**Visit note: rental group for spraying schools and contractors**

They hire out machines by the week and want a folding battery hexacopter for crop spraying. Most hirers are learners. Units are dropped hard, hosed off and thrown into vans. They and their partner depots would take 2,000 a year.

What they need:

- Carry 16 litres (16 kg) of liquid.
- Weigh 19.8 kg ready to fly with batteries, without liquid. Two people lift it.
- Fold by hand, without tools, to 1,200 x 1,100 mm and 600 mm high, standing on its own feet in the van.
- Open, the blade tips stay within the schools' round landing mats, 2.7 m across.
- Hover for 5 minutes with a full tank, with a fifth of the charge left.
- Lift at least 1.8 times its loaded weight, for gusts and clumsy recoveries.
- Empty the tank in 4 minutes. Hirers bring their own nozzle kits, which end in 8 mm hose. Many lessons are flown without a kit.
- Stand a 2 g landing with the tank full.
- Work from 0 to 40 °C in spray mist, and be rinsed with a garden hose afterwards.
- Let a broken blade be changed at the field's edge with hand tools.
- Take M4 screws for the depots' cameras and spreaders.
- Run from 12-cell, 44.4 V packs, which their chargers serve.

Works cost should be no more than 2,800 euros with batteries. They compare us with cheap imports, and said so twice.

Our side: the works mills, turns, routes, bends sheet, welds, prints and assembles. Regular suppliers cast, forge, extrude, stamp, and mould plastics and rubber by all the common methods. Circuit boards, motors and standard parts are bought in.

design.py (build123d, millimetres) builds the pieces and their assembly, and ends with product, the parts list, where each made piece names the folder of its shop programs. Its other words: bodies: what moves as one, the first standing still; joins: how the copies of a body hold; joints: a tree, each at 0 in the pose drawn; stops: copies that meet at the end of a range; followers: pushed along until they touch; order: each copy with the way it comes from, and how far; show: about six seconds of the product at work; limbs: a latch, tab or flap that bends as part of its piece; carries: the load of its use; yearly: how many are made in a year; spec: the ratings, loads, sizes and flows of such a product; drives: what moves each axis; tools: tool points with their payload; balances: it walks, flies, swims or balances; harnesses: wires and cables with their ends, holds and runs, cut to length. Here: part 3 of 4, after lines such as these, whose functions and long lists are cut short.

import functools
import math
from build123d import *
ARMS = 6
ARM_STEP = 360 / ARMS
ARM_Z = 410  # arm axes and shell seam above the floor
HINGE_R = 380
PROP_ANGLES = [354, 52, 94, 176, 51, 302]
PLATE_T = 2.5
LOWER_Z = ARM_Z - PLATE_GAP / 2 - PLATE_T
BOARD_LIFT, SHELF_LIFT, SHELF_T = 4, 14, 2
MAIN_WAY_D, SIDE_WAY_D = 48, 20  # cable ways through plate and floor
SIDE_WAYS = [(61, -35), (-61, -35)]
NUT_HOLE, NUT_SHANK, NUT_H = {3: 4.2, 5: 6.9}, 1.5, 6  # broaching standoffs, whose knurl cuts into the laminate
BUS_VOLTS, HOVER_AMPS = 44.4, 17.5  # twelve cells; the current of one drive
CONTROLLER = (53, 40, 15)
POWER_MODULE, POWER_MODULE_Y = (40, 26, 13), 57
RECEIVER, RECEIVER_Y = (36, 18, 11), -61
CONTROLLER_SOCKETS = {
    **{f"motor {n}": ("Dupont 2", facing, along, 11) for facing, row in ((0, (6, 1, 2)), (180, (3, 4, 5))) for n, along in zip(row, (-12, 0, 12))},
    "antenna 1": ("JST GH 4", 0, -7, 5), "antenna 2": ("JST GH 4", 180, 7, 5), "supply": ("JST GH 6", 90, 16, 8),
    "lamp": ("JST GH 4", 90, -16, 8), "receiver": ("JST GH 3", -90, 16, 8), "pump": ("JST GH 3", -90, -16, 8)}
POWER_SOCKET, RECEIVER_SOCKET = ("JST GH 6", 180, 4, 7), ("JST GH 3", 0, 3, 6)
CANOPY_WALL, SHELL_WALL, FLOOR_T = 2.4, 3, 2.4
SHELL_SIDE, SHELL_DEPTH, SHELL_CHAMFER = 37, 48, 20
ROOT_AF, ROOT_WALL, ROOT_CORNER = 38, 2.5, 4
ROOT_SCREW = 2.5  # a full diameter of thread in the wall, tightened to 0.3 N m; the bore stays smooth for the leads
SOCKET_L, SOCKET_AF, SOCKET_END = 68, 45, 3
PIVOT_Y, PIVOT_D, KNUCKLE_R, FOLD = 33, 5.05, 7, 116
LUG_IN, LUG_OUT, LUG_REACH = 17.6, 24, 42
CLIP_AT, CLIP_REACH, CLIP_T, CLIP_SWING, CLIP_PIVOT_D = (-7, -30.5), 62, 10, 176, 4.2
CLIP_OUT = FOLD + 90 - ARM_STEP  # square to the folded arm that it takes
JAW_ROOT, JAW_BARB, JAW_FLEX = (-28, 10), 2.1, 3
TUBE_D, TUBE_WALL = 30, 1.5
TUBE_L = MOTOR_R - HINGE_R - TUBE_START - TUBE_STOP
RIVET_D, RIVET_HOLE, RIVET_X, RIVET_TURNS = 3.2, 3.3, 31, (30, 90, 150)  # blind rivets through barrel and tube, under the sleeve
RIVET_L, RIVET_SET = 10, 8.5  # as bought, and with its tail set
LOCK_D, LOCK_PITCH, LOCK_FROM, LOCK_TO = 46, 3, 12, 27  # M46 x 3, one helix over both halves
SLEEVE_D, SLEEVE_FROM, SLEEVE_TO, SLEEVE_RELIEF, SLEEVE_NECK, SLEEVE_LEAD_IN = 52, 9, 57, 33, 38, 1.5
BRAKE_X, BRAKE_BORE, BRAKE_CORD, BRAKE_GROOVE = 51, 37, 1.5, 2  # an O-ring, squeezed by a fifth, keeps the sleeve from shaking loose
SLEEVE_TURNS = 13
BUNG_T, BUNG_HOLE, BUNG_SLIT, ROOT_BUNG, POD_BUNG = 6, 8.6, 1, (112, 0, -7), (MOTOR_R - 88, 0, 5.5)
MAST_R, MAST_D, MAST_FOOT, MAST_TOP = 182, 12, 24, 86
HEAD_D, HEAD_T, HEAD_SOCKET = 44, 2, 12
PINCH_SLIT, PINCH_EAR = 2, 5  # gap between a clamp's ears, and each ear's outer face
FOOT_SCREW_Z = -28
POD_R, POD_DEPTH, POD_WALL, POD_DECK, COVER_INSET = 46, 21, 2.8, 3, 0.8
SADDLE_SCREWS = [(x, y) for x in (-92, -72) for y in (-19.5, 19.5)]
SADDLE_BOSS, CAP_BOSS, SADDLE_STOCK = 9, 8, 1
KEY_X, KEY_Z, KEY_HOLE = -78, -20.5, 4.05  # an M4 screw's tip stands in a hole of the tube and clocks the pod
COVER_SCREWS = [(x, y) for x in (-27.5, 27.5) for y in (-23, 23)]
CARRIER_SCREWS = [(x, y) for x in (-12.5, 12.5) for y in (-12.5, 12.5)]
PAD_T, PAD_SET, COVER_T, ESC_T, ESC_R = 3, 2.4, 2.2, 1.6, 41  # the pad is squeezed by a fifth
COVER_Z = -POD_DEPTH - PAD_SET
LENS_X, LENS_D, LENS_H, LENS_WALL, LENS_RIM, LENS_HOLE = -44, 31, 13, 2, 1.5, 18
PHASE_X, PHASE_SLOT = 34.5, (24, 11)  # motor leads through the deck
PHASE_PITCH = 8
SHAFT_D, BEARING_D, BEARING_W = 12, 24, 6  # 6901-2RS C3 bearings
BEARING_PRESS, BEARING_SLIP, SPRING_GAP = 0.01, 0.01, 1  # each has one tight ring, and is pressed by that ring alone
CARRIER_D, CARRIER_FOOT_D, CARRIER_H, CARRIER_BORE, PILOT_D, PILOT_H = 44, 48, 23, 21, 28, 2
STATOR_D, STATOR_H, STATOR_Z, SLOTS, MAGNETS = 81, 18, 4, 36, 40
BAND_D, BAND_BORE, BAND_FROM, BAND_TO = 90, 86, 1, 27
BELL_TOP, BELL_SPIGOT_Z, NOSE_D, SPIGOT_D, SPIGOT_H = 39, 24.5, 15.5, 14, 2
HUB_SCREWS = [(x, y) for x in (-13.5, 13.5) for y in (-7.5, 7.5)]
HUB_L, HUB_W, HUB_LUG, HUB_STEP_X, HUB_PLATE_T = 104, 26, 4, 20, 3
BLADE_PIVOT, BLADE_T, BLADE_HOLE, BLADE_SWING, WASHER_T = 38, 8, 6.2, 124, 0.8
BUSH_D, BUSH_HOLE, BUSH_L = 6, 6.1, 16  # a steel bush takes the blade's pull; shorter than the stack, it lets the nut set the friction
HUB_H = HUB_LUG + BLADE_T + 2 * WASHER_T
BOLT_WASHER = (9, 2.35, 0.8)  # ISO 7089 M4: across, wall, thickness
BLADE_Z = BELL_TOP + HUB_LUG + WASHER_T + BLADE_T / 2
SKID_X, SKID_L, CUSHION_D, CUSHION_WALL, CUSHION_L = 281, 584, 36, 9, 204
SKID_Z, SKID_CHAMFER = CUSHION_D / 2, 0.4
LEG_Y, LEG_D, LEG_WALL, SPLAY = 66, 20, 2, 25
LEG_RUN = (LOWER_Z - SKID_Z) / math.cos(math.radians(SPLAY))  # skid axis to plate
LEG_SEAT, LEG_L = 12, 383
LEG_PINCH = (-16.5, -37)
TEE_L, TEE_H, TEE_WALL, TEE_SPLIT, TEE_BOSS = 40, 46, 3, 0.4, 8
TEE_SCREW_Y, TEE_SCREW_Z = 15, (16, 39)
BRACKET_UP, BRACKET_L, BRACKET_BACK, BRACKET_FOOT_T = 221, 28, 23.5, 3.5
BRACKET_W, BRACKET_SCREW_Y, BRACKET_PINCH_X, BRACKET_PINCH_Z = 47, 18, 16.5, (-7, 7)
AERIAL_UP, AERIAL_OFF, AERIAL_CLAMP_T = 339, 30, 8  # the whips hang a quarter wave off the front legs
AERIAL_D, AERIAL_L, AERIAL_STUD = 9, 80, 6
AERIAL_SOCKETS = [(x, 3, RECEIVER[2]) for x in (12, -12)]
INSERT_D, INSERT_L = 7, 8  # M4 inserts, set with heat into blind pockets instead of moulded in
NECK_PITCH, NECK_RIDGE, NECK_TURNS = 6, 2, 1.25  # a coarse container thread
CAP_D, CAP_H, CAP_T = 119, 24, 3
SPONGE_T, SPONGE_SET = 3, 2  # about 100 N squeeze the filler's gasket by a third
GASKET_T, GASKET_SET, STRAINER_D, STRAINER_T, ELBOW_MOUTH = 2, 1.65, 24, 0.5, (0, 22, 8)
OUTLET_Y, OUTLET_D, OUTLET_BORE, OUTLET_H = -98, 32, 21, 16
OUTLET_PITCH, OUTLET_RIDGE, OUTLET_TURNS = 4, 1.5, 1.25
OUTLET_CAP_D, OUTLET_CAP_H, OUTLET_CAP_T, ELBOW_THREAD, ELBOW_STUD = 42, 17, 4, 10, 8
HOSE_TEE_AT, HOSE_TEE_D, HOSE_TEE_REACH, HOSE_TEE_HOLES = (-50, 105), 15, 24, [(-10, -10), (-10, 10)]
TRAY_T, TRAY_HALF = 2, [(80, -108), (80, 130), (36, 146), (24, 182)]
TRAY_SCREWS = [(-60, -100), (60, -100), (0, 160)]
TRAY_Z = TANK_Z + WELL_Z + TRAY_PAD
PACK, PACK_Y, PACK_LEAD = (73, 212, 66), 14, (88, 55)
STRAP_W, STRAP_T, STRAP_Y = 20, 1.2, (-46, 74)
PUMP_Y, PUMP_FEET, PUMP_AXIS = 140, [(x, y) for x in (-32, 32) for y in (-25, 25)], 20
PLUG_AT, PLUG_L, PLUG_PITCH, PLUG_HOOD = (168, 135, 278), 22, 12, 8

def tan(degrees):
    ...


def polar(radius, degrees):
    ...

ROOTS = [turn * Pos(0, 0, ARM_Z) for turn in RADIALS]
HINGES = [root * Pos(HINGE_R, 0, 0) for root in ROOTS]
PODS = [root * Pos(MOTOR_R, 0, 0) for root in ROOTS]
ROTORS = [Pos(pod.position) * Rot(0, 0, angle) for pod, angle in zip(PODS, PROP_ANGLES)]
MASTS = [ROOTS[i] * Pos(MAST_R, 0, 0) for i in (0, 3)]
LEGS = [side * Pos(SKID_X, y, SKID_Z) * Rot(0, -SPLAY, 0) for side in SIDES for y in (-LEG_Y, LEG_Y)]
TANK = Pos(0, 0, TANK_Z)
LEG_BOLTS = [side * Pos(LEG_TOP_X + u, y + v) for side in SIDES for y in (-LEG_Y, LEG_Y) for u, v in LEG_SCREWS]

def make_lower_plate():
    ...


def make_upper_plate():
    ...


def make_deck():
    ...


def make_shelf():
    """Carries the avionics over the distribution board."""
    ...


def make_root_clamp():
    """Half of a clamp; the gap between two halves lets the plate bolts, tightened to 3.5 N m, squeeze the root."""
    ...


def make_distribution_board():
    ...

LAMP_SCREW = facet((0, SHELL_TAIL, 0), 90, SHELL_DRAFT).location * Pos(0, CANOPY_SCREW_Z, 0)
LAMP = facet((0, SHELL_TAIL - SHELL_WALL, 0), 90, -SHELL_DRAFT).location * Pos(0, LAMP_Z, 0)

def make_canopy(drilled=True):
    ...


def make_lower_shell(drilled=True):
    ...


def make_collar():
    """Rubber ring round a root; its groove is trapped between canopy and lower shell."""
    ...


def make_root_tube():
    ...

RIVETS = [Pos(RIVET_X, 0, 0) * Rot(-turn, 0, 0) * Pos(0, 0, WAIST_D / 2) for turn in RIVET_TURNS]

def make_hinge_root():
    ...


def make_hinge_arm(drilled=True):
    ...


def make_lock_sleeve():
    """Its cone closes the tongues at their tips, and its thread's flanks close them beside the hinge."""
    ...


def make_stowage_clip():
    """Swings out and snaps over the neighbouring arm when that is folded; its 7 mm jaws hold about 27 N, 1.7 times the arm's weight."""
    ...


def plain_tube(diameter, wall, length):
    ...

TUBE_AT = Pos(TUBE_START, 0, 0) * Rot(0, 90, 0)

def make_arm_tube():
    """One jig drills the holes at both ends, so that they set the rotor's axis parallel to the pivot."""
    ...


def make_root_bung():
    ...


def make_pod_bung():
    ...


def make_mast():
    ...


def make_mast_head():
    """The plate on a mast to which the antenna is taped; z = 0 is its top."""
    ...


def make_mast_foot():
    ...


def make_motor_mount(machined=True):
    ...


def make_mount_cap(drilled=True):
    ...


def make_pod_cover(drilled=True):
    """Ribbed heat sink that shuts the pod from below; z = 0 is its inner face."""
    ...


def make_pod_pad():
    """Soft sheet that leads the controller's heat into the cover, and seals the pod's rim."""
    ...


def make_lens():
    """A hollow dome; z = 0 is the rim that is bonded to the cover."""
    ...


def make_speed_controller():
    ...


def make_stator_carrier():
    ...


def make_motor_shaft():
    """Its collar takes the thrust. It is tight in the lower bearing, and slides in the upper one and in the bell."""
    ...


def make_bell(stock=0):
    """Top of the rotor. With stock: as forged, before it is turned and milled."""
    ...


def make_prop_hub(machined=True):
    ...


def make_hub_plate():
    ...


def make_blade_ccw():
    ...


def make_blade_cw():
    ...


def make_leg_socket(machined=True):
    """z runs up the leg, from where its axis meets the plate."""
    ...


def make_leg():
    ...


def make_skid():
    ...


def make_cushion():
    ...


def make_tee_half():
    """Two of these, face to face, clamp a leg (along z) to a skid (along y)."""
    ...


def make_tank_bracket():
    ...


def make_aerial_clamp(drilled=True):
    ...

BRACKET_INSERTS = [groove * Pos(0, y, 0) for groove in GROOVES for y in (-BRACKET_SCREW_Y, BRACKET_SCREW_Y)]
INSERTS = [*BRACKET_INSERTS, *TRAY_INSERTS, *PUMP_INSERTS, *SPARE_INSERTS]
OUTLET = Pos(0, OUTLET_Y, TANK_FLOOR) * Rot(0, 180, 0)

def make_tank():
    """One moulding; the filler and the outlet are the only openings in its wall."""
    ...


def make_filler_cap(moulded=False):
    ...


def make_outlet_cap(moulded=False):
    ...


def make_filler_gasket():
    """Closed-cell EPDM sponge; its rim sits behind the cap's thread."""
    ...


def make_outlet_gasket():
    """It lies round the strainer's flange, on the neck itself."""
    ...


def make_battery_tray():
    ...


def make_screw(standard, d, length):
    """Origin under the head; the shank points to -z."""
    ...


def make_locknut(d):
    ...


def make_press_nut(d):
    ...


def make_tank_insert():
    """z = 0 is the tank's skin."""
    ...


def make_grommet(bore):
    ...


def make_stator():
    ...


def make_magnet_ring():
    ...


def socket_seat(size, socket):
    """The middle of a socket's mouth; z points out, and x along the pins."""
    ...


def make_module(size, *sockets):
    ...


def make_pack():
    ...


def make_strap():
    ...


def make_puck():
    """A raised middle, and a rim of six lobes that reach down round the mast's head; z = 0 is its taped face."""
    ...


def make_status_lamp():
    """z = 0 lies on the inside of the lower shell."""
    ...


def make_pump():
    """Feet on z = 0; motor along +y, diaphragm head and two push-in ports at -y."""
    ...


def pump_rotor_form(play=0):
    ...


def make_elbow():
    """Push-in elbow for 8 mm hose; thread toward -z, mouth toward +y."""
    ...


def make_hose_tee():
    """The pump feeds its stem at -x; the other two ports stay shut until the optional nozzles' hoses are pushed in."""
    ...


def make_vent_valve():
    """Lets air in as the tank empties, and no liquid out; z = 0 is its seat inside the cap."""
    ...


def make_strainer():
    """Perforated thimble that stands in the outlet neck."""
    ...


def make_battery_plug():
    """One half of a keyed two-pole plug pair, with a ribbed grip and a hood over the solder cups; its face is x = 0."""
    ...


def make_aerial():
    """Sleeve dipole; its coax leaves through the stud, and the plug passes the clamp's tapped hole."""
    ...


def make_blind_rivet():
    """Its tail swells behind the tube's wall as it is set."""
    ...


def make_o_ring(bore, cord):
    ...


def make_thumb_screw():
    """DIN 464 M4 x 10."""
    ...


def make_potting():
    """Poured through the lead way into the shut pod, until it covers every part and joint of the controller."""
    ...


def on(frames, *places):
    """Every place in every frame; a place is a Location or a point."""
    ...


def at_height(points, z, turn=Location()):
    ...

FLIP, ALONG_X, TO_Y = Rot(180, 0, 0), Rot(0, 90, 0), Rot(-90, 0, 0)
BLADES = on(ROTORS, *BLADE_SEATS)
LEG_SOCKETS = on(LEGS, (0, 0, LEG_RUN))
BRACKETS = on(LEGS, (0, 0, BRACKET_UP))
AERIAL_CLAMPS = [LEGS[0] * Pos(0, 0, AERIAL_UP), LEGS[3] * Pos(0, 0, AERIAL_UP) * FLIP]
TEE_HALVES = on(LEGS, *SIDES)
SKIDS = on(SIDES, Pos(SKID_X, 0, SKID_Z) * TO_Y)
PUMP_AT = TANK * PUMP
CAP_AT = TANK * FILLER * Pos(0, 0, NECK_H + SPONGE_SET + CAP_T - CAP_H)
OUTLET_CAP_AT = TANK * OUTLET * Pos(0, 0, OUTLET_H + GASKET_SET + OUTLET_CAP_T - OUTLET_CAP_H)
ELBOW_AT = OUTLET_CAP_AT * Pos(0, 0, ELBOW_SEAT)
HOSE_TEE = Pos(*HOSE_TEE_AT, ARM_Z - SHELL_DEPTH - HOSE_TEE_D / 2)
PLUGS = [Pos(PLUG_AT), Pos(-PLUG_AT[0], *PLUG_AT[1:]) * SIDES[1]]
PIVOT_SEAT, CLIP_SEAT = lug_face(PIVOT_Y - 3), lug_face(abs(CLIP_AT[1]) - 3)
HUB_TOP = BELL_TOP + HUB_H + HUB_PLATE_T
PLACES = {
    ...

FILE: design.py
    "Clip bolt": on(HINGES, (*CLIP_AT, CLIP_SEAT)),
    "Clip nut": on(HINGES, Pos(*CLIP_AT, -CLIP_SEAT) * FLIP),
    "Arm tube": on(HINGES, TUBE_AT),
    "Tube rivet": on(HINGES, *RIVETS),
    "Sleeve O-ring": on(HINGES, Pos(BRAKE_X, 0, 0) * ALONG_X),
    "Root bung": on(ROOTS, Plane.YZ.offset(ROOT_BUNG[0] - BUNG_T / 2).location),
    "Pod bung": on(ROOTS, Plane.YZ.offset(POD_BUNG[0] - BUNG_T / 2).location),
    "Mast foot": MASTS,
    "Mast screw": on(MASTS, Pos(0, PINCH_EAR, FOOT_SCREW_Z) * TO_Y),
    "Mast nut": on(MASTS, Pos(0, -PINCH_EAR, FOOT_SCREW_Z) * Rot(90, 0, 0)),
    "Mast": on(MASTS, (0, 0, MAST_FOOT)),
    "Mast head": on(MASTS, (0, 0, MAST_TOP)),
    "Antenna puck": on(MASTS, (0, 0, MAST_TOP)),
    "Motor mount": PODS,
    "Mount cap": PODS,
    "Mount screw": on(PODS, *at_height(SADDLE_SCREWS, CAP_BOSS)),
    "Key screw": on(PODS, Pos(KEY_X, 0, KEY_Z) * FLIP),
    "Speed controller": on(PODS, (0, 0, -POD_DEPTH)),
    "Potting": PODS,
    "Thermal pad": on(PODS, (0, 0, COVER_Z)),
    "Pod cover": on(PODS, (0, 0, COVER_Z)),
    "Cover screw": on(PODS, *at_height(COVER_SCREWS, COVER_Z - COVER_T, FLIP)),
    "Lens": on(PODS, (LENS_X, 0, COVER_Z - COVER_T)),
    "Stator carrier": PODS,
    "Carrier screw": on(PODS, *at_height(CARRIER_SCREWS, -POD_DECK, FLIP)),
    "Stator": on(PODS, (0, 0, STATOR_Z)),
    "Bearing outer ring": on(PODS, (0, 0, -PILOT_H), (0, 0, CARRIER_H - BEARING_W)),
    "Bearing inner ring": on(ROTORS, (0, 0, -PILOT_H), (0, 0, CARRIER_H - BEARING_W)),
    "Motor shaft": ROTORS,
    "Wave washer": on(ROTORS, (0, 0, CARRIER_H)),
    "Shaft screw": on(ROTORS, (0, 0, BELL_TOP + SPIGOT_H)),
    "Magnet ring": on(ROTORS, (0, 0, BAND_FROM)),
    "Bell": ROTORS,
    "Propeller hub": on(ROTORS, (0, 0, BELL_TOP)),
    "Hub plate": on(ROTORS, (0, 0, BELL_TOP + HUB_H)),
    "Hub screw": on(ROTORS, *at_height(HUB_SCREWS, HUB_TOP)),
    "Blade CCW": on([seat for k, seat in enumerate(BLADES) if k // 2 % 2 == 0], (0, 0, BLADE_Z)),
    "Blade CW": on([seat for k, seat in enumerate(BLADES) if k // 2 % 2 == 1], (0, 0, BLADE_Z)),
    "Blade washer": on(BLADES, (0, 0, BELL_TOP + HUB_LUG), (0, 0, BLADE_Z + BLADE_T / 2)),
    "Blade bush": on(BLADES, (0, 0, BELL_TOP)),
    "Bolt washer": on(BLADES, Pos(0, 0, BELL_TOP) * FLIP, (0, 0, HUB_TOP)),
    "Blade bolt": on(BLADES, (0, 0, HUB_TOP + BOLT_WASHER[2])),
    "Blade nut": on(BLADES, Pos(0, 0, BELL_TOP - BOLT_WASHER[2]) * FLIP),
    "Leg socket": LEG_SOCKETS,
    "Leg socket screw": on(LEG_BOLTS, (0, 0, LOWER_Z + PLATE_T)),
    "Pinch screw": on(LEG_SOCKETS, Pos(LEG_PINCH[0], PINCH_EAR + 0.05, LEG_PINCH[1]) * TO_Y)
    + on(BRACKETS, *[Pos(BRACKET_PINCH_X, PINCH_EAR, z) * TO_Y for z in BRACKET_PINCH_Z]),
    "Leg": on(LEGS, (0, 0, LEG_RUN - LEG_SEAT - LEG_L)),
    "Tank bracket": BRACKETS,
    "Bracket screw": on(on([TANK], *BRACKET_INSERTS), (0, 0, BRACKET_FOOT_T)),
    "Aerial clamp": AERIAL_CLAMPS,
    "Aerial screw": on(AERIAL_CLAMPS, Pos(BRACKET_PINCH_X, PINCH_EAR, 0) * TO_Y),
    "Aerial nut": on(AERIAL_CLAMPS, Pos(BRACKET_PINCH_X, -PINCH_EAR, 0) * Rot(90, 0, 0)),
    "Aerial": [leg * Pos(0, side * AERIAL_OFF, AERIAL_UP - AERIAL_CLAMP_T / 2) for leg, side in ((LEGS[0], 1), (LEGS[3], -1))],
    "Tee half": TEE_HALVES,
    "Tee screw": on(TEE_HALVES, *[Pos(TEE_BOSS, TEE_SCREW_Y, z) * ALONG_X for z in TEE_SCREW_Z]),
    "Skid": on(SKIDS, (0, 0, -SKID_L / 2)),
    "Skid cushion": on(SKIDS, (0, 0, SKID_L / 2 - CUSHION_L), FLIP * Pos(0, 0, SKID_L / 2 - CUSHION_L)),
    "Tank": [TANK],
    "Tank insert": on([TANK], *INSERTS),
    "Filler cap": [CAP_AT],
    "Filler gasket": [CAP_AT * Pos(0, 0, CAP_H - CAP_T - SPONGE_T)],
    "Strainer": [TANK * OUTLET * Pos(0, 0, OUTLET_H)],
    "Outlet cap": [OUTLET_CAP_AT],
    "Outlet gasket": [OUTLET_CAP_AT * Pos(0, 0, OUTLET_CAP_H - OUTLET_CAP_T - GASKET_T)],
    "Outlet elbow": [ELBOW_AT],
    "Vent valve": [CAP_AT * Pos(0, 0, CAP_H)],
    "Hose tee": [HOSE_TEE],
    "Hose tee screw": on([HOSE_TEE], *at_height(HOSE_TEE_HOLES, -HOSE_TEE_D / 2, FLIP)),
    "Hose tee nut": on([HOSE_TEE], *at_height(HOSE_TEE_HOLES, HOSE_TEE_D / 2 + FLOOR_T)),
    "Pump": [PUMP_AT],
    "Pump rotor": [PUMP_AT * Pos(0, 0, PUMP_AXIS) * TO_Y],
    "Pump screw": on([PUMP_AT], *at_height(PUMP_FEET, 3)),
    "Battery tray": [Pos(0, 0, TRAY_Z)],
    "Tray screw": at_height(TRAY_SCREWS[:2], TRAY_Z + TRAY_T),
    "Tray knob": at_height(TRAY_SCREWS[2:], TRAY_Z + TRAY_T),
    "Battery pack": [Pos(hand * PACK[0] / 2, PACK_Y, TRAY_Z + TRAY_T) for hand in (1, -1)],
    "Battery strap": [Pos(0, y, TRAY_Z) for y in STRAP_Y],
    "Battery plug": on(PLUGS, Location(), Rot(0, 180, 0)),
}


def placed(name, piece):
    return [place * piece for place in PLACES[name]]


if __name__ == "__main__":
    assembly = Compound(children=[
        *placed("Lower plate", make_lower_plate()),  # Lower plate
        *placed("Upper plate", make_upper_plate()),  # Upper plate
        *placed("Deck", make_deck()),  # Deck
        *placed("Shelf", make_shelf()),  # Shelf
        *placed("Root clamp", make_root_clamp()),  # Root clamp
        *placed("Distribution board", make_distribution_board()),  # Distribution board

        *placed("Canopy", make_canopy()),  # Canopy
        *placed("Lower shell", make_lower_shell()),  # Lower shell
        *placed("Arm collar", make_collar()),  # Arm collar
        *placed("Root tube", make_root_tube()),  # Root tube
        *placed("Hinge root", make_hinge_root()),  # Hinge root
        *placed("Hinge arm", make_hinge_arm()),  # Hinge arm
        *placed("Lock sleeve", make_lock_sleeve()),  # Lock sleeve
        *placed("Stowage clip", make_stowage_clip()),  # Stowage clip
        *placed("Arm tube", make_arm_tube()),  # Arm tube
        *placed("Root bung", make_root_bung()),  # Root bung
        *placed("Pod bung", make_pod_bung()),  # Pod bung
        *placed("Mast foot", make_mast_foot()),  # Mast foot
        *placed("Mast", make_mast()),  # Mast
        *placed("Mast head", make_mast_head()),  # Mast head
        *placed("Motor mount", make_motor_mount()),  # Motor mount
        *placed("Mount cap", make_mount_cap()),  # Mount cap
        *placed("Speed controller", make_speed_controller()),  # Speed controller
        *placed("Thermal pad", make_pod_pad()),  # Thermal pad
        *placed("Pod cover", make_pod_cover()),  # Pod cover
        *placed("Lens", make_lens()),  # Lens
        *placed("Stator carrier", make_stator_carrier()),  # Stator carrier
        *placed("Motor shaft", make_motor_shaft()),  # Motor shaft
        *placed("Bell", make_bell()),  # Bell
        *placed("Propeller hub", make_prop_hub()),  # Propeller hub
        *placed("Hub plate", make_hub_plate()),  # Hub plate
        *placed("Blade CCW", make_blade_ccw()),  # Blade CCW
        *placed("Blade CW", make_blade_cw()),  # Blade CW
        *placed("Leg socket", make_leg_socket()),  # Leg socket
        *placed("Leg", make_leg()),  # Leg
        *placed("Tank bracket", make_tank_bracket()),  # Tank bracket
        *placed("Aerial clamp", make_aerial_clamp()),  # Aerial clamp
        *placed("Tee half", make_tee_half()),  # Tee half
        *placed("Skid", make_skid()),  # Skid
        *placed("Skid cushion", make_cushion()),  # Skid cushion
        *placed("Tank", make_tank()),  # Tank
        *placed("Filler cap", make_filler_cap()),  # Filler cap
        *placed("Filler gasket", make_filler_gasket()),  # Filler gasket
        *placed("Outlet cap", make_outlet_cap()),  # Outlet cap
        *placed("Outlet gasket", make_outlet_gasket()),  # Outlet gasket
        *placed("Battery tray", make_battery_tray()),  # Battery tray
        *placed("Deck screw", make_screw("ISO7380", 3, 8)),  # Deck screw
        *placed("Clamp bolt", make_screw("ISO4762", 5, 55)),  # Clamp bolt
        *placed("Stop screw", make_screw("ISO7380", ROOT_SCREW, 6)),  # Stop screw
        *placed("Shelf screw", make_screw("ISO4762", 3, 30)),  # Shelf screw
        *placed("Canopy screw", make_screw("TAPPING", 2.9, 9.5)),  # Canopy screw
        *placed("Shell screw", make_screw("TAPPING", 2.9, 13)),  # Shell screw
        *placed("Lamp screw", make_screw("ISO7380", 3, 10)),  # Lamp screw
        *placed("Hinge screw", make_screw("ISO7380", ROOT_SCREW, 6)),  # Hinge screw
        *placed("Pivot bolt", make_screw("ISO4762", 5, 55)),  # Pivot bolt
        *placed("Clip bolt", make_screw("ISO4762", 4, 55)),  # Clip bolt
        *placed("Mast screw", make_screw("ISO4762", 3, 16)),  # Mast screw
        *placed("Mount screw", make_screw("ISO4762", 3, 16)),  # Mount screw
        *placed("Cover screw", make_screw("ISO7380", 3, 12)),  # Cover screw
        *placed("Carrier screw", make_screw("ISO7380", 4, 10)),  # Carrier screw
        *placed("Shaft screw", make_screw("ISO7380", 5, 12)),  # Shaft screw
        *placed("Hub screw", make_screw("ISO7380", 3, 22)),  # Hub screw
        *placed("Blade bolt", make_screw("ISO7380", 4, 25)),  # Blade bolt
        *placed("Leg socket screw", make_screw("ISO4762", 3, 8)),  # Leg socket screw
        *placed("Pinch screw", make_screw("ISO4762", 3, 10)),  # Pinch screw
        *placed("Bracket screw", make_screw("ISO7380", 4, 10)),  # Bracket screw
        *placed("Tee screw", make_screw("TAPPING", 2.9, 16)),  # Tee screw
        *placed("Pump screw", make_screw("ISO7380", 4, 10)),  # Pump screw
        *placed("Tray screw", make_screw("ISO7380", 4, 10)),  # Tray screw
        *placed("Hose tee screw", make_screw("ISO7380", 3, 22)),  # Hose tee screw
        *placed("Hose tee nut", make_locknut(3)),  # Hose tee nut
        *placed("Pivot nut", make_locknut(5)),  # Pivot nut
        *placed("Clip nut", make_locknut(4)),  # Clip nut
        *placed("Mast nut", make_locknut(3)),  # Mast nut
        *placed("Blade nut", make_locknut(4)),  # Blade nut
        *placed("Press nut M3", make_press_nut(3)),  # Press nut M3
        *placed("Press nut M5", make_press_nut(5)),  # Press nut M5
        *placed("Blade washer", plain_tube(12, 2.9, WASHER_T)),  # Blade washer
        *placed("Blade bush", plain_tube(BUSH_D, 0.9, BUSH_L)),  # Blade bush
        *placed("Bearing outer ring", plain_tube(BEARING_D, 3.85, BEARING_W)),  # Bearing outer ring
        *placed("Bearing inner ring", plain_tube(15.8, 1.9, BEARING_W)),  # Bearing inner ring
        *placed("Board spacer", plain_tube(6, 1.4, BOARD_LIFT)),  # Board spacer
        *placed("Shelf spacer", plain_tube(6, 1.4, SHELF_LIFT)),  # Shelf spacer
        *placed("Main grommet", make_grommet(MAIN_WAY_D)),  # Main grommet
        *placed("Side grommet", make_grommet(SIDE_WAY_D)),  # Side grommet
        *placed("Tank insert", make_tank_insert()),  # Tank insert
        *placed("Stator", make_stator()),  # Stator
        *placed("Magnet ring", make_magnet_ring()),  # Magnet ring
        *placed("Flight controller", make_module(CONTROLLER, *CONTROLLER_SOCKETS.values())),  # Flight controller
        *placed("Power module", make_module(POWER_MODULE, POWER_SOCKET)),  # Power module
        *placed("Receiver", make_module(RECEIVER, RECEIVER_SOCKET)),  # Receiver
        *placed("Antenna puck", make_puck()),  # Antenna puck
        *placed("Status lamp", make_status_lamp()),  # Status lamp
        *placed("Battery pack", make_pack()),  # Battery pack
        *placed("Battery strap", make_strap()),  # Battery strap
        *placed("Battery plug", make_battery_plug()),  # Battery plug
        *placed("Pump", make_pump()),  # Pump
        *placed("Pump rotor", pump_rotor_form()),  # Pump rotor
        *placed("Outlet elbow", make_elbow()),  # Outlet elbow
        *placed("Vent valve", make_vent_valve()),  # Vent valve
        *placed("Hose tee", make_hose_tee()),  # Hose tee
        *placed("Strainer", make_strainer()),  # Strainer
        *placed("Key screw", make_screw("ISO7380", 4, 8)),  # Key screw
        *placed("Aerial screw", make_screw("ISO4762", 3, 16)),  # Aerial screw
        *placed("Aerial nut", make_locknut(3)),  # Aerial nut
        *placed("Tray knob", make_thumb_screw()),  # Tray knob
        *placed("Bolt washer", plain_tube(*BOLT_WASHER)),  # Bolt washer
        *placed("Wave washer", plain_tube(NOSE_D, 1.65, SPRING_GAP)),  # Wave washer
        *placed("Tube rivet", make_blind_rivet()),  # Tube rivet
        *placed("Sleeve O-ring", make_o_ring(BRAKE_BORE, BRAKE_CORD)),  # Sleeve O-ring
        *placed("Potting", make_potting()),  # Potting
        *placed("Aerial", make_aerial()),  # Aerial
    ])


# ================================================================ pieces
def made(folder, material, finish, *threads):
    return {"folder": folder, "material": material, "finish": finish, **({"threads": list(threads)} if threads else {})}


def bought(name):
    return {"bought": name, "finish": "stainless steel"}


def unit(name, material, finish, grams, *threads):
    return {"bought": name, "material": material, "finish": finish, "grams": grams, **({"threads": list(threads)} if threads else {})}


def thread(male, d, pitch, start, end):
    return {"male": male, "d": d, "pitch": pitch, "from": list(start), "to": list(end)}


def point(frame, x=0, y=0, z=0):
    return [round(v, 3) for v in (frame * Pos(x, y, z)).position]


def way(frame, x=0, y=0, z=0):
    return [round(v, 6) for v in ((frame * Pos(x, y, z)).position - frame.position).normalized()]


LAMINATE = "phenolic laminate"
CARBON_EPOXY = "carbon fibre epoxy laminate"  # glass cloth on its faces and epoxy on its edges insulate it
NYLON = "PA6-GF30"
PROFILE, WROUGHT = "aluminium 6063-T6", "aluminium 6061-T6"
CARBON, BLACK, WHITE, BLUE = "#202226 plastic", "#17181b plastic", "#eceef0 plastic", "#1f5fc4 paint"
GOLD_ANODISED, BLACK_ANODISED = "#c9b28c anodised aluminium", "#1b1c1f anodised aluminium"
MOTOR = "frameless outrunner motor 8118, 100 rpm/V, 44.4 V 3000 W"
PUMP_UNIT = "diaphragm pump with brushless motor, driver and built-in 4 bar bypass valve, 5 L/min, 44.4 V 60 W"
LAMP_THREAD = thread(False, 3, 0.5, *(point(LAMP.inverse() * LAMP_SCREW, z=-depth) for depth in (2.8, 11)))
TONGUE_THREAD = thread(True, LOCK_D, LOCK_PITCH, (LOCK_TO, 0, 0), (LOCK_FROM, 0, 0))

PIECES = {
    "Lower plate": made("lower_plate", CARBON_EPOXY, CARBON),
    "Upper plate": made("upper_plate", CARBON_EPOXY, CARBON),
    "Deck": made("deck", LAMINATE, CARBON),
    "Shelf": made("shelf", LAMINATE, CARBON),
    "Root clamp": made("root_clamp", PROFILE, "aluminium"),
    "Distribution board": made("distribution_board", "FR4", BLACK),
    "Canopy": made("canopy", "ABS", BLUE),
    "Lower shell": made("lower_shell", "ABS", BLUE),
    "Arm collar": made("arm_collar", "rubber EPDM", "black rubber"),
    "Root tube": made("root_tube", PROFILE, GOLD_ANODISED),
    "Hinge root": made("hinge_root", NYLON, BLACK, TONGUE_THREAD),
    "Hinge arm": made("hinge_arm", NYLON, BLACK, TONGUE_THREAD),
    "Lock sleeve": made("lock_sleeve", NYLON, BLACK, thread(False, LOCK_D, LOCK_PITCH, (0, 0, SLEEVE_FROM), (0, 0, LOCK_TO))),
    "Stowage clip": made("stowage_clip", "PA6", BLACK),
    "Arm tube": made("arm_tube", CARBON_EPOXY, CARBON),
    "Root bung": made("root_bung", "rubber EPDM", "black rubber"),
    "Pod bung": made("pod_bung", "rubber EPDM", "black rubber"),
    "Mast foot": made("mast_foot", "PA6", BLACK),
    "Mast": made("mast", LAMINATE, CARBON),
    "Mast head": made("mast_head", "PA6", BLACK),
    "Motor mount": made("motor_mount", WROUGHT, GOLD_ANODISED),
    "Mount cap": made("mount_cap", WROUGHT, GOLD_ANODISED),
    "Speed controller": made("speed_controller", "FR4", "green plastic"),
    "Thermal pad": made("thermal_pad", "silicone", "grey rubber"),  # ceramic-filled gap pad
    "Pod cover": made("pod_cover", WROUGHT, BLACK_ANODISED),
    "Lens": made("lens", "PC", "#3fd67a plastic"),
    "Stator carrier": made("stator_carrier", WROUGHT, "aluminium"),
    "Motor shaft": made("motor_shaft", "stainless steel 420", "steel"),
    "Bell": made("bell", WROUGHT, GOLD_ANODISED),
    "Propeller hub": made("propeller_hub", WROUGHT, GOLD_ANODISED),
    "Hub plate": made("hub_plate", WROUGHT, GOLD_ANODISED),
    "Blade CCW": made("blade_ccw", NYLON, "#4a4d57 plastic"),
    "Blade CW": made("blade_cw", NYLON, "#4a4d57 plastic"),
    "Leg socket": made("leg_socket", WROUGHT, GOLD_ANODISED),
    "Leg": made("leg", CARBON_EPOXY, CARBON),
    "Tank bracket": made("tank_bracket", PROFILE, GOLD_ANODISED),
    "Aerial clamp": made("aerial_clamp", "PA6", BLACK),
    "Tee half": made("tee_half", NYLON, BLACK),
    "Skid": made("skid", WROUGHT, "black paint"),
    "Skid cushion": made("skid_cushion", "foam", "#2b2c30 rubber"),
    "Tank": made("tank", "HDPE", WHITE),
    "Filler cap": made("filler_cap", "PP", BLACK),
    "Filler gasket": made("filler_gasket", "foam", "black rubber"),
    "Outlet cap": made("outlet_cap", "PP", BLACK),
    "Outlet gasket": made("outlet_gasket", "rubber EPDM", "black rubber"),
    "Battery tray": made("battery_tray", LAMINATE, CARBON),
    "Deck screw": bought("ISO7380 M3x8"),
    "Clamp bolt": bought("ISO4762 M5x55"),
    "Stop screw": bought("ISO7380 M2.5x6"),
    "Shelf screw": bought("ISO4762 M3x30"),
    "Canopy screw": bought("TAPPING 2.9x9.5"),
    "Shell screw": bought("TAPPING 2.9x13"),
    "Lamp screw": bought("ISO7380 M3x10"),
    "Hinge screw": bought("ISO7380 M2.5x6"),
    "Pivot bolt": bought("ISO4762 M5x55"),
    "Clip bolt": bought("ISO4762 M4x55"),
    "Mast screw": bought("ISO4762 M3x16"),
    "Mount screw": bought("ISO4762 M3x16"),
    "Cover screw": bought("ISO7380 M3x12"),
    "Carrier screw": bought("ISO7380 M4x10"),
    "Shaft screw": bought("ISO7380 M5x12"),
    "Hub screw": bought("ISO7380 M3x22"),
    "Blade bolt": bought("ISO7380 M4x25"),
    "Leg socket screw": bought("ISO4762 M3x8"),
    "Pinch screw": bought("ISO4762 M3x10"),
    "Bracket screw": bought("ISO7380 M4x10"),
    "Tee screw": bought("TAPPING 2.9x16"),
    "Pump screw": bought("ISO7380 M4x10"),
    "Tray screw": bought("ISO7380 M4x10"),
    "Hose tee screw": bought("ISO7380 M3x22"),
    "Key screw": bought("ISO7380 M4x8"),
    "Aerial screw": bought("ISO4762 M3x16"),
    "Aerial nut": bought("ISO10511 M3"),
    "Tray knob": unit("knurled thumb screw DIN 464 M4 x 10", "stainless steel 304", "steel", 8, thread(True, 4, 0.7, (0, 0, 0), (0, 0, -10))),
    "Bolt washer": bought("ISO7089 M4"),
    "Wave washer": unit("wave spring washer 12.2 x 15.5, free height 2, 40 N at 1", "stainless spring steel 301", "steel", 0.2),  # drawn flat
    "Tube rivet": unit(f"closed-end blind rivet {RIVET_D} x {RIVET_L}, ISO 16585", "stainless steel 304", "steel", 0.6),
    "Sleeve O-ring": {"bought": f"ORING {BRAKE_BORE}x{BRAKE_CORD}", "finish": "black rubber"},
    "Potting": unit("self-bonding two-part silicone potting compound, 60 mL", "silicone", "grey rubber", 62),
    "Aerial": unit("2.4 GHz whip aerial with M6 stud and coax tail", "ABS", BLACK, 9, thread(True, AERIAL_STUD, 1, (0, 0, 0), (0, 0, AERIAL_CLAMP_T))),
    "Hose tee nut": bought("ISO10511 M3"),
    "Pivot nut": bought("ISO7040 M5"),
    "Clip nut": bought("ISO10511 M4"),
    "Mast nut": bought("ISO10511 M3"),
    "Blade nut": bought("ISO10511 M4"),
    "Press nut M3": unit("knurled broaching standoff nut M3 x 6", "stainless steel 304", "steel", 0.9, thread(False, 3, 0.5, (0, 0, -NUT_SHANK), (0, 0, NUT_H))),
    "Press nut M5": unit("knurled broaching standoff nut M5 x 6", "stainless steel 304", "steel", 2.7, thread(False, 5, 0.8, (0, 0, -NUT_SHANK), (0, 0, NUT_H))),
    "Blade washer": unit("nylon shim washer 6.2 x 12 x 0.8", "PA6", WHITE, 0.1),
    "Blade bush": unit("hardened dowel bush 6 x 4.2 x 16", "stainless steel 420", "steel", 1.8),
    "Bearing outer ring": bought("BEARING 6901"),
    "Bearing inner ring": bought("BEARING 6901"),
    "Board spacer": unit("nylon spacer 6 x 3.2 x 4", "PA6", WHITE, 0.1),
    "Shelf spacer": unit("nylon spacer 6 x 3.2 x 14", "PA6", WHITE, 0.3),
    "Main grommet": unit("rubber grommet, 48 bore", "rubber EPDM", "black rubber", 4),
    "Side grommet": unit("rubber grommet, 20 bore", "rubber EPDM", "black rubber", 1.5),
    "Tank insert": unit(f"knurled brass heat-set insert M4 x {INSERT_L}, {INSERT_D} across", "brass C360", "brass", 1.8, thread(False, 4, 0.7, (0, 0, 0), (0, 0, -INSERT_L))),
    "Stator": unit(MOTOR, "electrical steel M270-35A", "copper", 440),
    "Magnet ring": unit(MOTOR, "mild steel S235", "black paint", 165),
    "Flight controller": unit("flight controller with inertial unit and barometer, 5 V 3 W", WROUGHT, "dark grey paint", 56),
    "Power module": unit("power module, 60 V in, 5 V 3 A out", WROUGHT, "dark grey paint", 30),
    "Receiver": unit("2.4 GHz radio receiver with two U.FL aerial sockets, 5 V 0.5 W", "ABS", BLACK, 12),
    "Antenna puck": unit("satellite receiver and compass, 5 V 0.5 W", "ASA", WHITE, 40),
    "Status lamp": unit("status LED module, 5 V 1 W", "PC", "#9aa0a8 plastic", 14, LAMP_THREAD),
    "Battery pack": unit("12S lithium polymer battery pack 44.4 V 11 Ah 25C with fuse, protection and thermistor", "PVC", BLACK, 2400),
    "Battery strap": unit("rubber-faced hook-and-loop strap 20 x 600", "fabric", "black fabric", 14),
    "Battery plug": unit("anti-spark two-pole battery connector, 6 mm shrouded contacts, 90 A, 190 A peak", "PA6", "#e9a91c plastic", 14),
    "Pump": unit(PUMP_UNIT, "PP", BLACK, 300),
    "Pump rotor": unit(PUMP_UNIT, "stainless steel 304", "steel", 90),
    "Outlet elbow": unit("push-in elbow M10x1 with face seal, for 8 mm hose", "acetal (POM)", BLACK, 8, thread(True, ELBOW_THREAD, 1, (0, 0, 0), (0, 0, -ELBOW_STUD))),
    "Hose tee": unit("push-in tee for 8 mm hose, self-sealing", "acetal (POM)", BLACK, 14),
    "Vent valve": unit("umbrella check valve 12 mm", "rubber EPDM", "black rubber", 0.2),
    "Strainer": unit("thimble strainer 20 mm", "stainless steel 316", "steel", 5),
}


# ================================================================ bodies, joints and joins
def copies(piece, i=0, shares=1):
    """The names of a piece's copies: all, or the i-th of equal shares."""
    each = len(PLACES[piece]) // shares
    return [f"{piece}-{i * each + k + 1}" for k in range(each)]


def of_arm(i, *pieces):
    return [copy for piece in pieces for copy in copies(piece, i, ARMS)]


def blade_copy(i, k):
    return f"Blade {'CW' if i % 2 else 'CCW'}-{i // 2 * 2 + k + 1}"


def place_of(copy):
    piece, _, number = copy.rpartition("-")
    return PLACES[piece][int(number) - 1]


ABOVE, BELOW = [0, 0, 1], [0, 0, -1]
UNLOCKED = 360 * SLEEVE_TURNS


def stowed(i, turns=0):
    """A propeller turned across its arm, with both blades laid back along it."""
    across = (ARM_STEP * i + 90 - PROP_ANGLES[i]) * (-1 if i % 2 else 1) % 360
    return {f"spin {i + 1}": across + 360 * turns, f"blade fold {i + 1}a": 90, f"blade fold {i + 1}b": -90}


def ready_to_fold(i):
    """An arm wraps round outside the next one, which therefore swings first, and ends in that one's clip."""
    ahead = (i + 1) % ARMS
    return {**stowed(i), **stowed(ahead), **stowed((i + 2) % ARMS),
            f"lock {i + 1}": UNLOCKED, f"lock {ahead + 1}": UNLOCKED, f"fold {ahead + 1}": 88, f"stow {ahead + 1}": CLIP_OUT}


BODIES = {"frame": ["Lower plate-1"], "filler cap": ["Filler cap-1", "Filler gasket-1", "Vent valve-1"], "pump rotor": ["Pump rotor-1"]}
JOINTS = [
    {"name": "filler", "type": "screw", "on": "frame", "moves": "filler cap", "at": point(CAP_AT), "axis": ABOVE,
     "pitch": NECK_PITCH, "range": [0, 1080], "comes_out": True},
    {"name": "pump", "type": "hinge", "on": "frame", "moves": "pump rotor", "at": point(PUMP_AT, z=PUMP_AXIS), "axis": way(PUMP_AT, y=1)},
]
DRIVES = [{"joint": "pump", "by": ["Pump-1", "Pump rotor-1"], "rated": 0.15, "peak": 0.3, "speed": 18000}]
STOPS, LIMBS, FOLLOWERS = [], [], []
JOINS = [
    *[[nut, "Lower plate-1", "press"] for nut in copies("Press nut M5") + copies("Press nut M3", 0, 2)],
    *[[nut, "Upper plate-1", "press"] for nut in copies("Press nut M3", 1, 2)],
    *[[f"{module}-1", "Shelf-1", "glue"] for module in ("Flight controller", "Power module", "Receiver")],  # foam tape
    *[[insert, "Tank-1", "press"] for insert in copies("Tank insert")],  # pressed in hot
    ["Vent valve-1", "Filler cap-1", "snap"],
    *[[strap, held, "tie"] for strap in copies("Battery strap") for held in copies("Battery pack")],  # shut by hook and loop
]
for n, root in ((1, 1), (2, 4)):
    JOINS += [[f"Mast foot-{n}", f"Root tube-{root}", "clamp"], *[[f"Mast-{n}", f"Mast {end}-{n}", "glue"] for end in ("foot", "head")]]  # epoxy
    JOINS += [[f"Antenna puck-{n}", f"Mast head-{n}", "glue"]]  # acrylic foam tape
JOINS += [["Aerial clamp-1", "Leg-1", "clamp"], ["Aerial clamp-2", "Leg-4", "clamp"]]
for i, leg in enumerate(copies("Leg")):
    JOINS += [[f"Leg socket-{i + 1}", leg, "clamp"], [f"Tank bracket-{i + 1}", leg, "clamp"]]
    JOINS += [[half, tube, "clamp"] for half in copies("Tee half", i, 4) for tube in (leg, f"Skid-{i // 2 + 1}")]
    JOINS += [[f"Skid cushion-{i + 1}", f"Skid-{i // 2 + 1}", "press"]]
for i, (hinge, rotor) in enumerate(zip(HINGES, ROTORS)):
    n = i + 1
    BODIES[f"arm {n}"] = of_arm(i, "Hinge arm", "Arm tube", "Motor mount", "Mount cap", "Mount screw", "Speed controller", "Thermal pad",
                                "Pod cover", "Cover screw", "Lens", "Stator carrier", "Carrier screw", "Stator", "Bearing outer ring", "Pod bung",
                                "Tube rivet", "Key screw", "Potting")
    BODIES[f"sleeve {n}"] = of_arm(i, "Lock sleeve", "Sleeve O-ring")
    BODIES[f"clip {n}"] = of_arm(i, "Stowage clip")
    BODIES[f"rotor {n}"] = of_arm(i, "Motor shaft", "Bearing inner ring", "Shaft screw", "Bell", "Magnet ring", "Propeller hub", "Hub plate",
                                  "Hub screw", "Blade bush", "Blade washer", "Blade bolt", "Blade nut", "Bolt washer", "Wave washer")
    JOINTS += [
        {"name": f"fold {n}", "type": "hinge", "on": "frame", "moves": f"arm {n}", "at": point(hinge, y=PIVOT_Y), "axis": ABOVE,
         "range": [0, FOLD], "after": ready_to_fold(i), "holds_by": [f"Lock sleeve-{n}", f"Hinge root-{n}"]},
        {"name": f"lock {n}", "type": "screw", "on": f"arm {n}", "moves": f"sleeve {n}", "at": point(hinge), "axis": way(hinge, x=1),
         "pitch": LOCK_PITCH, "range": [0, UNLOCKED], "holds_by": [f"Sleeve O-ring-{n}", f"Hinge arm-{n}"],
         "comes_out": True},  # off its thread after five turns, it slides the rest
        {"name": f"stow {n}", "type": "hinge", "on": "frame", "moves": f"clip {n}", "at": point(hinge, *CLIP_AT), "axis": ABOVE,
         "range": [0, CLIP_SWING], "holds_by": [f"Stowage clip-{n}", f"Hinge root-{n}"]},
        {"name": f"spin {n}", "type": "hinge", "on": f"arm {n}", "moves": f"rotor {n}", "at": point(rotor), "axis": BELOW if i % 2 else ABOVE},
    ]
    for k in range(2):
        BODIES[f"blade {n}{'ab'[k]}"] = [blade_copy(i, k)]
        JOINTS.append({"name": f"blade fold {n}{'ab'[k]}", "type": "hinge", "on": f"rotor {n}", "moves": f"blade {n}{'ab'[k]}",
                       "at": point(BLADES[2 * i + k], z=BLADE_Z), "axis": ABOVE, "range": [-BLADE_SWING, BLADE_SWING],
                       "holds_by": [f"Blade washer-{4 * i + 2 * k + 2}", blade_copy(i, k)]})
    clip, (jaw_x, jaw_z) = f"Stowage clip-{n}", JAW_ROOT
    for jaw, flip in ((f"upper jaw {n}", 1), (f"lower jaw {n}", -1)):
        low, high = sorted((flip * (jaw_z - 3.5), flip * LUG_OUT))
        LIMBS.append({"name": jaw, "of": clip, "box": [[-CLIP_REACH - TUBE_D, -CLIP_T, low], [jaw_x, CLIP_T, high]],
                      "at": point(place_of(clip), jaw_x, 0, flip * jaw_z), "axis": way(hinge, y=flip), "range": [0, JAW_FLEX]})
        FOLLOWERS.append({"joint": jaw, "between": [jaw, f"Arm tube-{(i - 1) % ARMS + 1}"], "toward": -1})
    DRIVES.append({"joint": f"spin {n}", "by": [f"Stator-{n}", f"Magnet ring-{n}"], "rated": 2.5, "peak": 6, "speed": 24000})
    STOPS += [{"joint": f"fold {n}", "at": 0, "between": [f"Hinge arm-{n}", f"Hinge root-{n}"]},
              {"joint": f"fold {n}", "at": FOLD, "between": [f"Arm tube-{n}", f"Stowage clip-{n % ARMS + 1}"]}]
    JOINS += [[f"{a}-{n}", f"{b}-{n}", how] for a, b, how in (
        ("Root tube", "Hinge root", "glue"), ("Arm tube", "Hinge arm", "glue"),  # epoxy beds both tubes; screws and rivets hold them
        ("Motor mount", "Arm tube", "clamp"), ("Mount cap", "Arm tube", "clamp"),
        ("Stator", "Stator carrier", "glue"), ("Magnet ring", "Bell", "glue"), ("Lens", "Pod cover", "glue"),
        ("Root bung", "Root tube", "press"), ("Pod bung", "Arm tube", "press"))]
    JOINS += [[f"Shaft screw-{n}", f"Motor shaft-{n}", "glue"], *[[screw, f"Bell-{n}", "glue"] for screw in of_arm(i, "Hub screw")]]
    # Each bearing's sliding ring has retaining compound, which sets once the wave washer has preloaded the pair.
    for rings, seat, fits in (("Bearing inner ring", "Motor shaft", ("press", "glue")), ("Bearing outer ring", "Stator carrier", ("glue", "press"))):
        JOINS += [[ring, f"{seat}-{n}", fit] for ring, fit in zip(of_arm(i, rings), fits)]
    JOINS += [[rivet, f"{held}-{n}", "stake"] for rivet in of_arm(i, "Tube rivet") for held in ("Hinge arm", "Arm tube")]


# ================================================================ order of assembly
def put(what, source=ABOVE, travel=60):
    return {"put": [what] if isinstance(what, str) else list(what), "from": source, "travel": travel}


def axially(names, travel=25):
    """Each copy comes in along its own axis; those that come the same way share a step."""
    ways = {}
    for name in names:
        ways.setdefault(tuple(round(v, 5) + 0 for v in way(place_of(name), z=1)), []).append(name)
    return [put(same, list(source), travel) for source, same in ways.items()]


def group(name, steps, source, travel):
    return [{"group": name, "steps": steps}, put("@" + name, source, travel)]


def drive_steps(i):
    n = i + 1
    lower, upper = zip(of_arm(i, "Bearing outer ring"), of_arm(i, "Bearing inner ring"))
    return [
        put(f"Stator carrier-{n}"), put(upper), put(f"Stator-{n}"),
        *group(f"shaft {n}", [put(f"Motor shaft-{n}"), put(lower)], BELOW, 60), put(f"Wave washer-{n}"),
        *group(f"bell {n}", [put(f"Bell-{n}"), put(f"Magnet ring-{n}", BELOW)], ABOVE, 60),
        put(f"Shaft screw-{n}"), put(f"Motor mount-{n}", BELOW), *axially(of_arm(i, "Carrier screw"), 40),
        put(f"Speed controller-{n}", BELOW), put(f"Thermal pad-{n}", BELOW), put(f"Pod cover-{n}", BELOW),
        *axially(of_arm(i, "Cover screw")), put(f"Lens-{n}", BELOW), {"put": [f"Potting-{n}"], "in_place": "poured"},
    ]


def arm_steps(i):
    n, hinge = i + 1, HINGES[i]
    outward = way(hinge, x=1)
    mast = [put(f"Mast foot-{i // 3 + 1}", outward, 230), *axially([f"Mast screw-{i // 3 + 1}", f"Mast nut-{i // 3 + 1}"])] if i % 3 == 0 else []
    return [
        put(f"Root tube-{n}"), put(f"Arm collar-{n}", way(hinge, x=-1), 90), *mast,
        put(f"Hinge root-{n}", outward, 80), *axially(of_arm(i, "Hinge screw")),
        put(f"Hinge arm-{n}", outward, 70), put(f"Stowage clip-{n}", way(hinge, y=-1)),
        put(of_arm(i, "Pivot bolt", "Clip bolt"), ABOVE, 70), put(of_arm(i, "Pivot nut", "Clip nut"), BELOW),
        put(f"Arm tube-{n}", outward, 70), *axially(of_arm(i, "Tube rivet")),
        *group(f"sleeve {n}", [put(f"Lock sleeve-{n}"), put(f"Sleeve O-ring-{n}", outward, 20)], outward, TUBE_L + 10),
        # The drive's leads go down the open tubes first, plugs ahead; then each slit bung is laid round them and pushed into its tube.
        put(f"Pod bung-{n}", outward, 40),
        *group(f"drive {n}", drive_steps(i), outward, 60),
        put(f"Key screw-{n}", BELOW), put(f"Mount cap-{n}"), *axially(of_arm(i, "Mount screw")), put(f"Root bung-{n}", way(hinge, x=-1), 40),
    ]


def propeller_steps(i):
    washers = of_arm(i, "Blade washer")
    return [put(of_arm(i, "Propeller hub")), put(of_arm(i, "Blade bush")), put(washers[0::2]), put([blade_copy(i, k) for k in range(2)]),
            put(washers[1::2]), put(of_arm(i, "Hub plate")), put(of_arm(i, "Bolt washer")[1::2]), put(of_arm(i, "Blade bolt")),
            put(of_arm(i, "Bolt washer")[0::2], BELOW), put(of_arm(i, "Blade nut"), BELOW)]


TANK_STEPS = [
    put("Tank-1"), *axially(copies("Tank insert"), 12),
    put("Strainer-1", BELOW), put("Outlet gasket-1", BELOW),
    {**put("Outlet cap-1", BELOW, 16), "lead": OUTLET_PITCH, "at": point(OUTLET_CAP_AT)}, put("Outlet elbow-1", BELOW),
    put(["Pump-1", "Pump rotor-1"], BELOW), *axially(copies("Pump screw")),
    put("Battery tray-1", ABOVE, 70), *axially(copies("Tray screw") + copies("Tray knob")),
]
ORDER = [
    put("Lower shell-1"), put(["Main grommet-1", *copies("Side grommet")], BELOW, 20), put("Status lamp-1", way(LAMP, z=-1), 20),
    put("Hose tee-1", BELOW, 20), *axially(copies("Hose tee screw") + copies("Hose tee nut")),
    *[{"put": [socket], "path": [[math.copysign(8, -leg.position.X), 0, 0], [90 * v for v in way(leg, z=1)]]}
      for socket, leg in zip(copies("Leg socket"), LEGS)],
    *group("lower plate", [put("Lower plate-1"), put(copies("Press nut M5") + copies("Press nut M3", 0, 2), BELOW)], ABOVE, 60),
    put(copies("Leg socket screw") + copies("Shell screw")),
    put(copies("Board spacer")), put("Distribution board-1"), put(copies("Root clamp")[0::2]),
]
for i, leg in enumerate(LEGS):
    clamp = [put(f"Aerial clamp-{i // 3 + 1}", way(leg, z=-1), 360)] if i % 3 == 0 else []
    ORDER += [put(f"Leg-{i + 1}", way(leg, z=-1)), *clamp, put(f"Tank bracket-{i + 1}", way(leg, z=-1), 240)]
ORDER += [*axially(copies("Aerial screw") + copies("Aerial nut")), *[put(aerial, way(place_of(aerial), z=-1), 15) for aerial in copies("Aerial")]]
ORDER += [put(copies("Skid"), BELOW, 20), *[put(half, way(place_of(half), x=1), 30) for half in copies("Tee half")]]
ORDER += [*axially(copies("Tee screw") + copies("Pinch screw")), *axially(copies("Skid cushion"), CUSHION_L + 10)]
for i in range(ARMS):
    ORDER += group(f"arm {i + 1}", arm_steps(i), ABOVE, 80)
ORDER += [
    put(copies("Root clamp")[1::2]), put(copies("Stop screw")),
    put(copies("Shelf spacer")), put("Shelf-1"), put(copies("Shelf screw")), put(["Flight controller-1", "Power module-1", "Receiver-1"]),
    put(copies("Mast")), put(copies("Mast head")), put(copies("Antenna puck")),
    *group("upper plate", [put("Upper plate-1"), put(copies("Press nut M3", 1, 2), BELOW)], ABOVE, 100),
    put(copies("Clamp bolt"), ABOVE, 70),
    *group("tank", TANK_STEPS, BELOW, 320), *axially(copies("Bracket screw")),
    put("Deck-1"), put(copies("Deck screw")),
    put("Canopy-1", ABOVE, 40), *axially([*copies("Canopy screw"), "Lamp screw-1"]),
    {"group": "filler cap", "steps": [put("Filler cap-1"), put(["Filler gasket-1", "Vent valve-1"], BELOW, 30)]},
    {**put("@filler cap", ABOVE, 24), "lead": NECK_PITCH, "at": point(CAP_AT)},
]
for i in range(ARMS):
    ORDER += [*group(f"propeller {i + 1}", propeller_steps(i), ABOVE, 40), put(of_arm(i, "Hub screw"))]
ORDER += [{"put": [pack], "path": [[0, 0, 10], [0, 320, 0]]} for pack in copies("Battery pack")]
ORDER += [{"put": copies("Battery strap"), "in_place": "threaded"}]  # laid under the tray before that is screwed down, and only shut here
ORDER += [put(plug, way(place_of(plug), x=1), 20) for plug in copies("Battery plug")]

# ================================================================ wiring
# VBAT  44.4 V from the two packs in parallel; 107 A in loaded hover (113 A at 42 V), 362 A for seconds at full thrust.
#       Each pack's fuse, plug (90 A, 190 A peak) and 8 AWG leads carry half of it; pulling both plugs cuts everything.
#       Board J3 to J8 -> arm harnesses -> speed controllers (17.5 A each, 60 A at full thrust) -> phase leads -> stators.
# PUMP  44.4 V, 1.4 A, behind the 5 A fuse: J10 -> pump harness -> the pump's own driver.
# AUX   44.4 V, 0.3 A, behind the 2 A fuse: J9 -> power module.
# +5V   1.1 A from the power module -> flight controller, which feeds both antenna pucks, the receiver and the status lamp.
#       Feed and return each have two wires and two contacts.
# The flight controller sends each drive its throttle pulses through an optocoupler, so no motor current returns by the signal
PACK_AMPS = (ARMS * HOVER_AMPS + 2) / len(PLACES["Battery pack"])
LOGIC_AMPS = 1.1
SUPPLY_PINS = {"+5V": [1, 2], "CAN_H": [3], "CAN_L": [4], "GND": [5, 6]}  # the flight controller's supply plug
# The slack for the fold lies in a loose coil inside the tubes. The fold draws out only part of it,
# and the root's half-pipe tongue leads that part back into the bores as the arm is swung straight.
FOLD_SLACK, COIL_PITCH, COIL_SPAN = 88, 96, (175, 700)
ROOT_COIL_R, ARM_COIL_R = 11, 8  # the coil lies along the wall of each tube


def wire_end(copy, by, at, out, row=None, **words):
    """A wire end, given in the copy's own coordinates."""
    frame = place_of(copy)
    return {"on": copy, "by": by, "at": point(frame, *at), "out": way(frame, *out), **({"row": way(frame, *row)} if row else {}), **words}


def plug_in(copy, size, socket, **words):
    seat = socket_seat(size, socket)
    return wire_end(copy, socket[0], point(seat), way(seat, z=1), way(seat, x=1), **words)


def controller(socket, **words):
    return plug_in("Flight controller-1", CONTROLLER, CONTROLLER_SOCKETS[socket], keyed="numbered sleeve", **words)


def on_board(ref, **words):
    return {"board": "Distribution board-1", "ref": ref, **words}


def leg_tie(hand, z, side):
    """A tie round a rear leg; the bundle lies that far behind the leg's axis."""
    x = SKID_X - (z - SKID_Z) * tan(SPLAY)
    number = 2 if hand > 0 else 3
    return {"tie": f"Leg-{number}", "at": [round(hand * x, 1), LEG_Y + side, z], "along": way(LEGS[number - 1], z=1)}


def can_cores(amps):
    """Supply and a data pair: net, colour, current."""
    return enumerate((("+5V", "red", amps), ("CAN_H", "yellow", 0.02), ("CAN_L", "green", 0.02), ("GND", "black", amps)), 1)


def can_bus(a, b, amps):
    return [[net, f"{a}.{pin}", f"{b}.{pin}", f"AWG26 silicone {colour}", load] for pin, (net, colour, load) in can_cores(amps)]


def arm_harness(i):
    n, root, esc = i + 1, ROOTS[i], f"Speed controller-{i + 1}"
    coil = [point(root, x, *polar(ROOT_COIL_R if x < HINGE_R - SOCKET_END else ARM_COIL_R, 360 * (x - HINGE_R) / COIL_PITCH))
            for x in range(*COIL_SPAN, COIL_PITCH // 8)]
    return {
        "name": f"Arm {n}", "after": esc,
        "ends": {"bus": on_board(f"J{n + 2}", after=f"@arm {n}", keyed="each reaches only its own socket"),
                 "controller": controller(f"motor {n}", after="Flight controller-1"),
                 "supply": {"board": esc, "ref": "J1", "out": ABOVE}, "throttle": {"board": esc, "ref": "J2", "out": ABOVE}},
        "holds": {"root": {"by": f"Root bung-{n}", "at": point(root, *ROOT_BUNG), "along": way(root, x=1), "after": f"Root bung-{n}"},
                  "pod": {"by": f"Pod bung-{n}", "at": point(root, *POD_BUNG), "along": way(root, x=1)}},
        "runs": [["bus", 41, "root"], ["controller", 100 if i % 3 else 80, "root"], ["pod", 49, "supply"], ["pod", 50, "throttle"],
                 {"via": ["root", POD_BUNG[0] - ROOT_BUNG[0] - BUNG_T + FOLD_SLACK, *coil, "pod"], "cover": "braid"}],
        "wires": [["VBAT", "bus.2", "supply.1", "AWG12 silicone red", HOVER_AMPS], ["GND", "bus.1", "supply.2", "AWG12 silicone black", HOVER_AMPS],
                  ["PWM", "controller.1", "throttle.1", "AWG26 silicone white", 0.01], ["RETURN", "controller.2", "throttle.2", "AWG26 silicone black", 0.01]]}


def phase_leads(i):
    n = i + 1
    return {
        "name": f"Phases {n}", "after": f"Speed controller-{n}",  # the board is slid over the leads' ends, and soldered from below
        "ends": {"motor": wire_end(f"Stator-{n}", "lead", (PHASE_X, 0, -2.5), BELOW, (0, 1, 0), pitch=PHASE_PITCH),
                 "bridge": {"board": f"Speed controller-{n}", "ref": "J3", "out": ABOVE}},
        "runs": [["motor", 20, "bridge"]],
        "wires": [[net, f"motor.{pin}", f"bridge.{pin}", f"AWG12 silicone {colour}", 22]
                  for pin, (net, colour) in enumerate(zip("UVW", ("blue", "yellow", "orange")), 1)]}

def battery_leads(k):
    """From a pack to its plug, and from the plug's other half past the rear leg up to the board."""
    hand = (1, -1)[k]
    outer, inner = copies("Battery plug", k, 2)

    def wires(a, b):
        return [["VBAT", f"{a}.1", f"{b}.1", "AWG8 silicone red", PACK_AMPS], ["GND", f"{a}.2", f"{b}.2", "AWG8 silicone black", PACK_AMPS]]

    def plug(copy):
        return wire_end(copy, "solder", (PLUG_L, 0, 0), (1, 0, 0), (0, 1, 0), pitch=PLUG_PITCH, drawn=copy)

    tie = {**leg_tie(hand, 320, 19), "along": [hand, 0, 0]}
    return [
        {"name": f"Main lead {k + 1}", "after": "Distribution board-1",
         "ends": {"board": on_board(f"J{k + 1}", out=BELOW), "plug": {**plug(outer), "after": outer}}, "holds": {"leg": {**tie, "after": outer}},
         "runs": [["board", 215, [hand * 13, 0, 358], [hand * 35, 25, 338], [hand * 85, 76, 333], "leg", 138, [hand * 195, 92, 311], [hand * 219, 114, 295], "plug"]],
         "wires": wires("board", "plug")},
        {"name": f"Pack lead {k + 1}", "after": inner,
         "ends": {"pack": wire_end(f"Battery pack-{k + 1}", "lead", (hand * PACK[0] / 2, *PACK_LEAD), (hand, 0, 0), (0, 1, 0), pitch=8), "plug": plug(inner)},
         "runs": [["pack", 112, [hand * 94, 126, 296], [hand * 108, 140, 275], "plug"]], "wires": wires("pack", "plug")}]


def antenna_lead(k):
    hand, n = (1, -1)[k], k + 1
    x, y = SIDE_WAYS[k]
    loop, *down = [[hand * a, b, c] for a, b, c in ((161, -30, 466), (160, -19, 368), (112, -14, 338))]
    return {
        "name": f"Antenna {n}", "after": f"Antenna puck-{n}",
        "ends": {"puck": wire_end(f"Antenna puck-{n}", "lead", (*polar(HEAD_D / 2 + 3, -120 * hand), 0), BELOW), "controller": controller(f"antenna {n}")},
        "holds": {"root": {"by": "tape", "on": f"Root tube-{3 * k + 1}", "at": [hand * (MAST_R - 15), -ROOT_AF / 2 - 1.8, ARM_Z], "along": BELOW}},
        "runs": [["puck", 91, loop, "root", 266, *down, [x + hand * 3, y + 3, 358], [x + hand * 2, y + 2, 392], [hand * 54, -14, 413], "controller"]],
        "cables": [{"kind": "4x0.08 screened cable", "d": 3.2, "from": "puck", "to": "controller",
                    "cores": [[net, str(pin), str(pin), colour, amps] for pin, (net, colour, amps) in can_cores(0.1)]}]}


def aerial_lead(k):
    hand, n = (1, -1)[k], k + 1
    route = [[hand * x, y, z] for x, y, z in ((76, -39, 356), (66, -40, 360), (65, -40, 392), (52, -45, 420), (30, -56, 425))]
    return {
        "name": f"Aerial {n}", "after": "Receiver-1",
        "ends": {"whip": wire_end(f"Aerial-{n}", "lead", (0, 0, AERIAL_CLAMP_T), ABOVE),
                 "receiver": wire_end("Receiver-1", "U.FL", AERIAL_SOCKETS[k], ABOVE, exit=[hand, 0, 0], keyed="either socket serves")},
        "holds": {"floor": {"by": "tape", "on": "Lower shell-1", "at": [hand * 98, -37, ARM_Z - SHELL_DEPTH - 0.7], "along": [-hand, 0, 0]}},
        "runs": [["whip", 56, "floor", 145, *route, "receiver"]], "cables": [{"kind": "coax", "d": 1.13, "from": "whip", "to": "receiver"}]}


def hose(a, b):
    return [{"kind": "clear PU hose", "d": 8, "from": a, "to": b}]


HARNESSES = [
    *[harness(i) for i in range(ARMS) for harness in (arm_harness, phase_leads)],
    *battery_leads(0), *battery_leads(1), antenna_lead(0), antenna_lead(1), aerial_lead(0), aerial_lead(1),
    {"name": "Module supply", "after": "Power module-1",
     "ends": {"board": on_board("J9"), "module": wire_end("Power module-1", "lead", (0, POWER_MODULE[1] / 2, 7), (0, 1, 0), (1, 0, 0))},
     "runs": [["board", 46, [0, 86, 406], "module"]],
     "wires": [["AUX", "board.2", "module.2", "AWG20 silicone red", 0.3], ["GND", "board.1", "module.1", "AWG20 silicone black", 0.3]]},
    {"name": "Controller supply", "after": "Power module-1",
     "ends": {"module": plug_in("Power module-1", POWER_MODULE, POWER_SOCKET), "controller": controller("supply")},
     "runs": [{"via": ["module", 50, [-36, 45, 418], [-22, 36, 419], "controller"], "cover": "twisted"}],
     "wires": [[net, f"module.{pin}", f"controller.{pin}", f"AWG26 silicone {colour}", load]
               for _, (net, colour, load) in can_cores(LOGIC_AMPS / 2) for pin in SUPPLY_PINS[net]]},
    {"name": "Lamp lead", "after": "Flight controller-1",
     "ends": {"lamp": wire_end("Status lamp-1", "lead", (0, 6, -9), (0, 0, -1), (1, 0, 0)), "controller": controller("lamp")},
     "runs": [{"via": ["lamp", 145, [5, 100, 418], [12, 60, 428], "controller"], "cover": "twisted"}], "wires": can_bus("lamp", "controller", 0.2)},
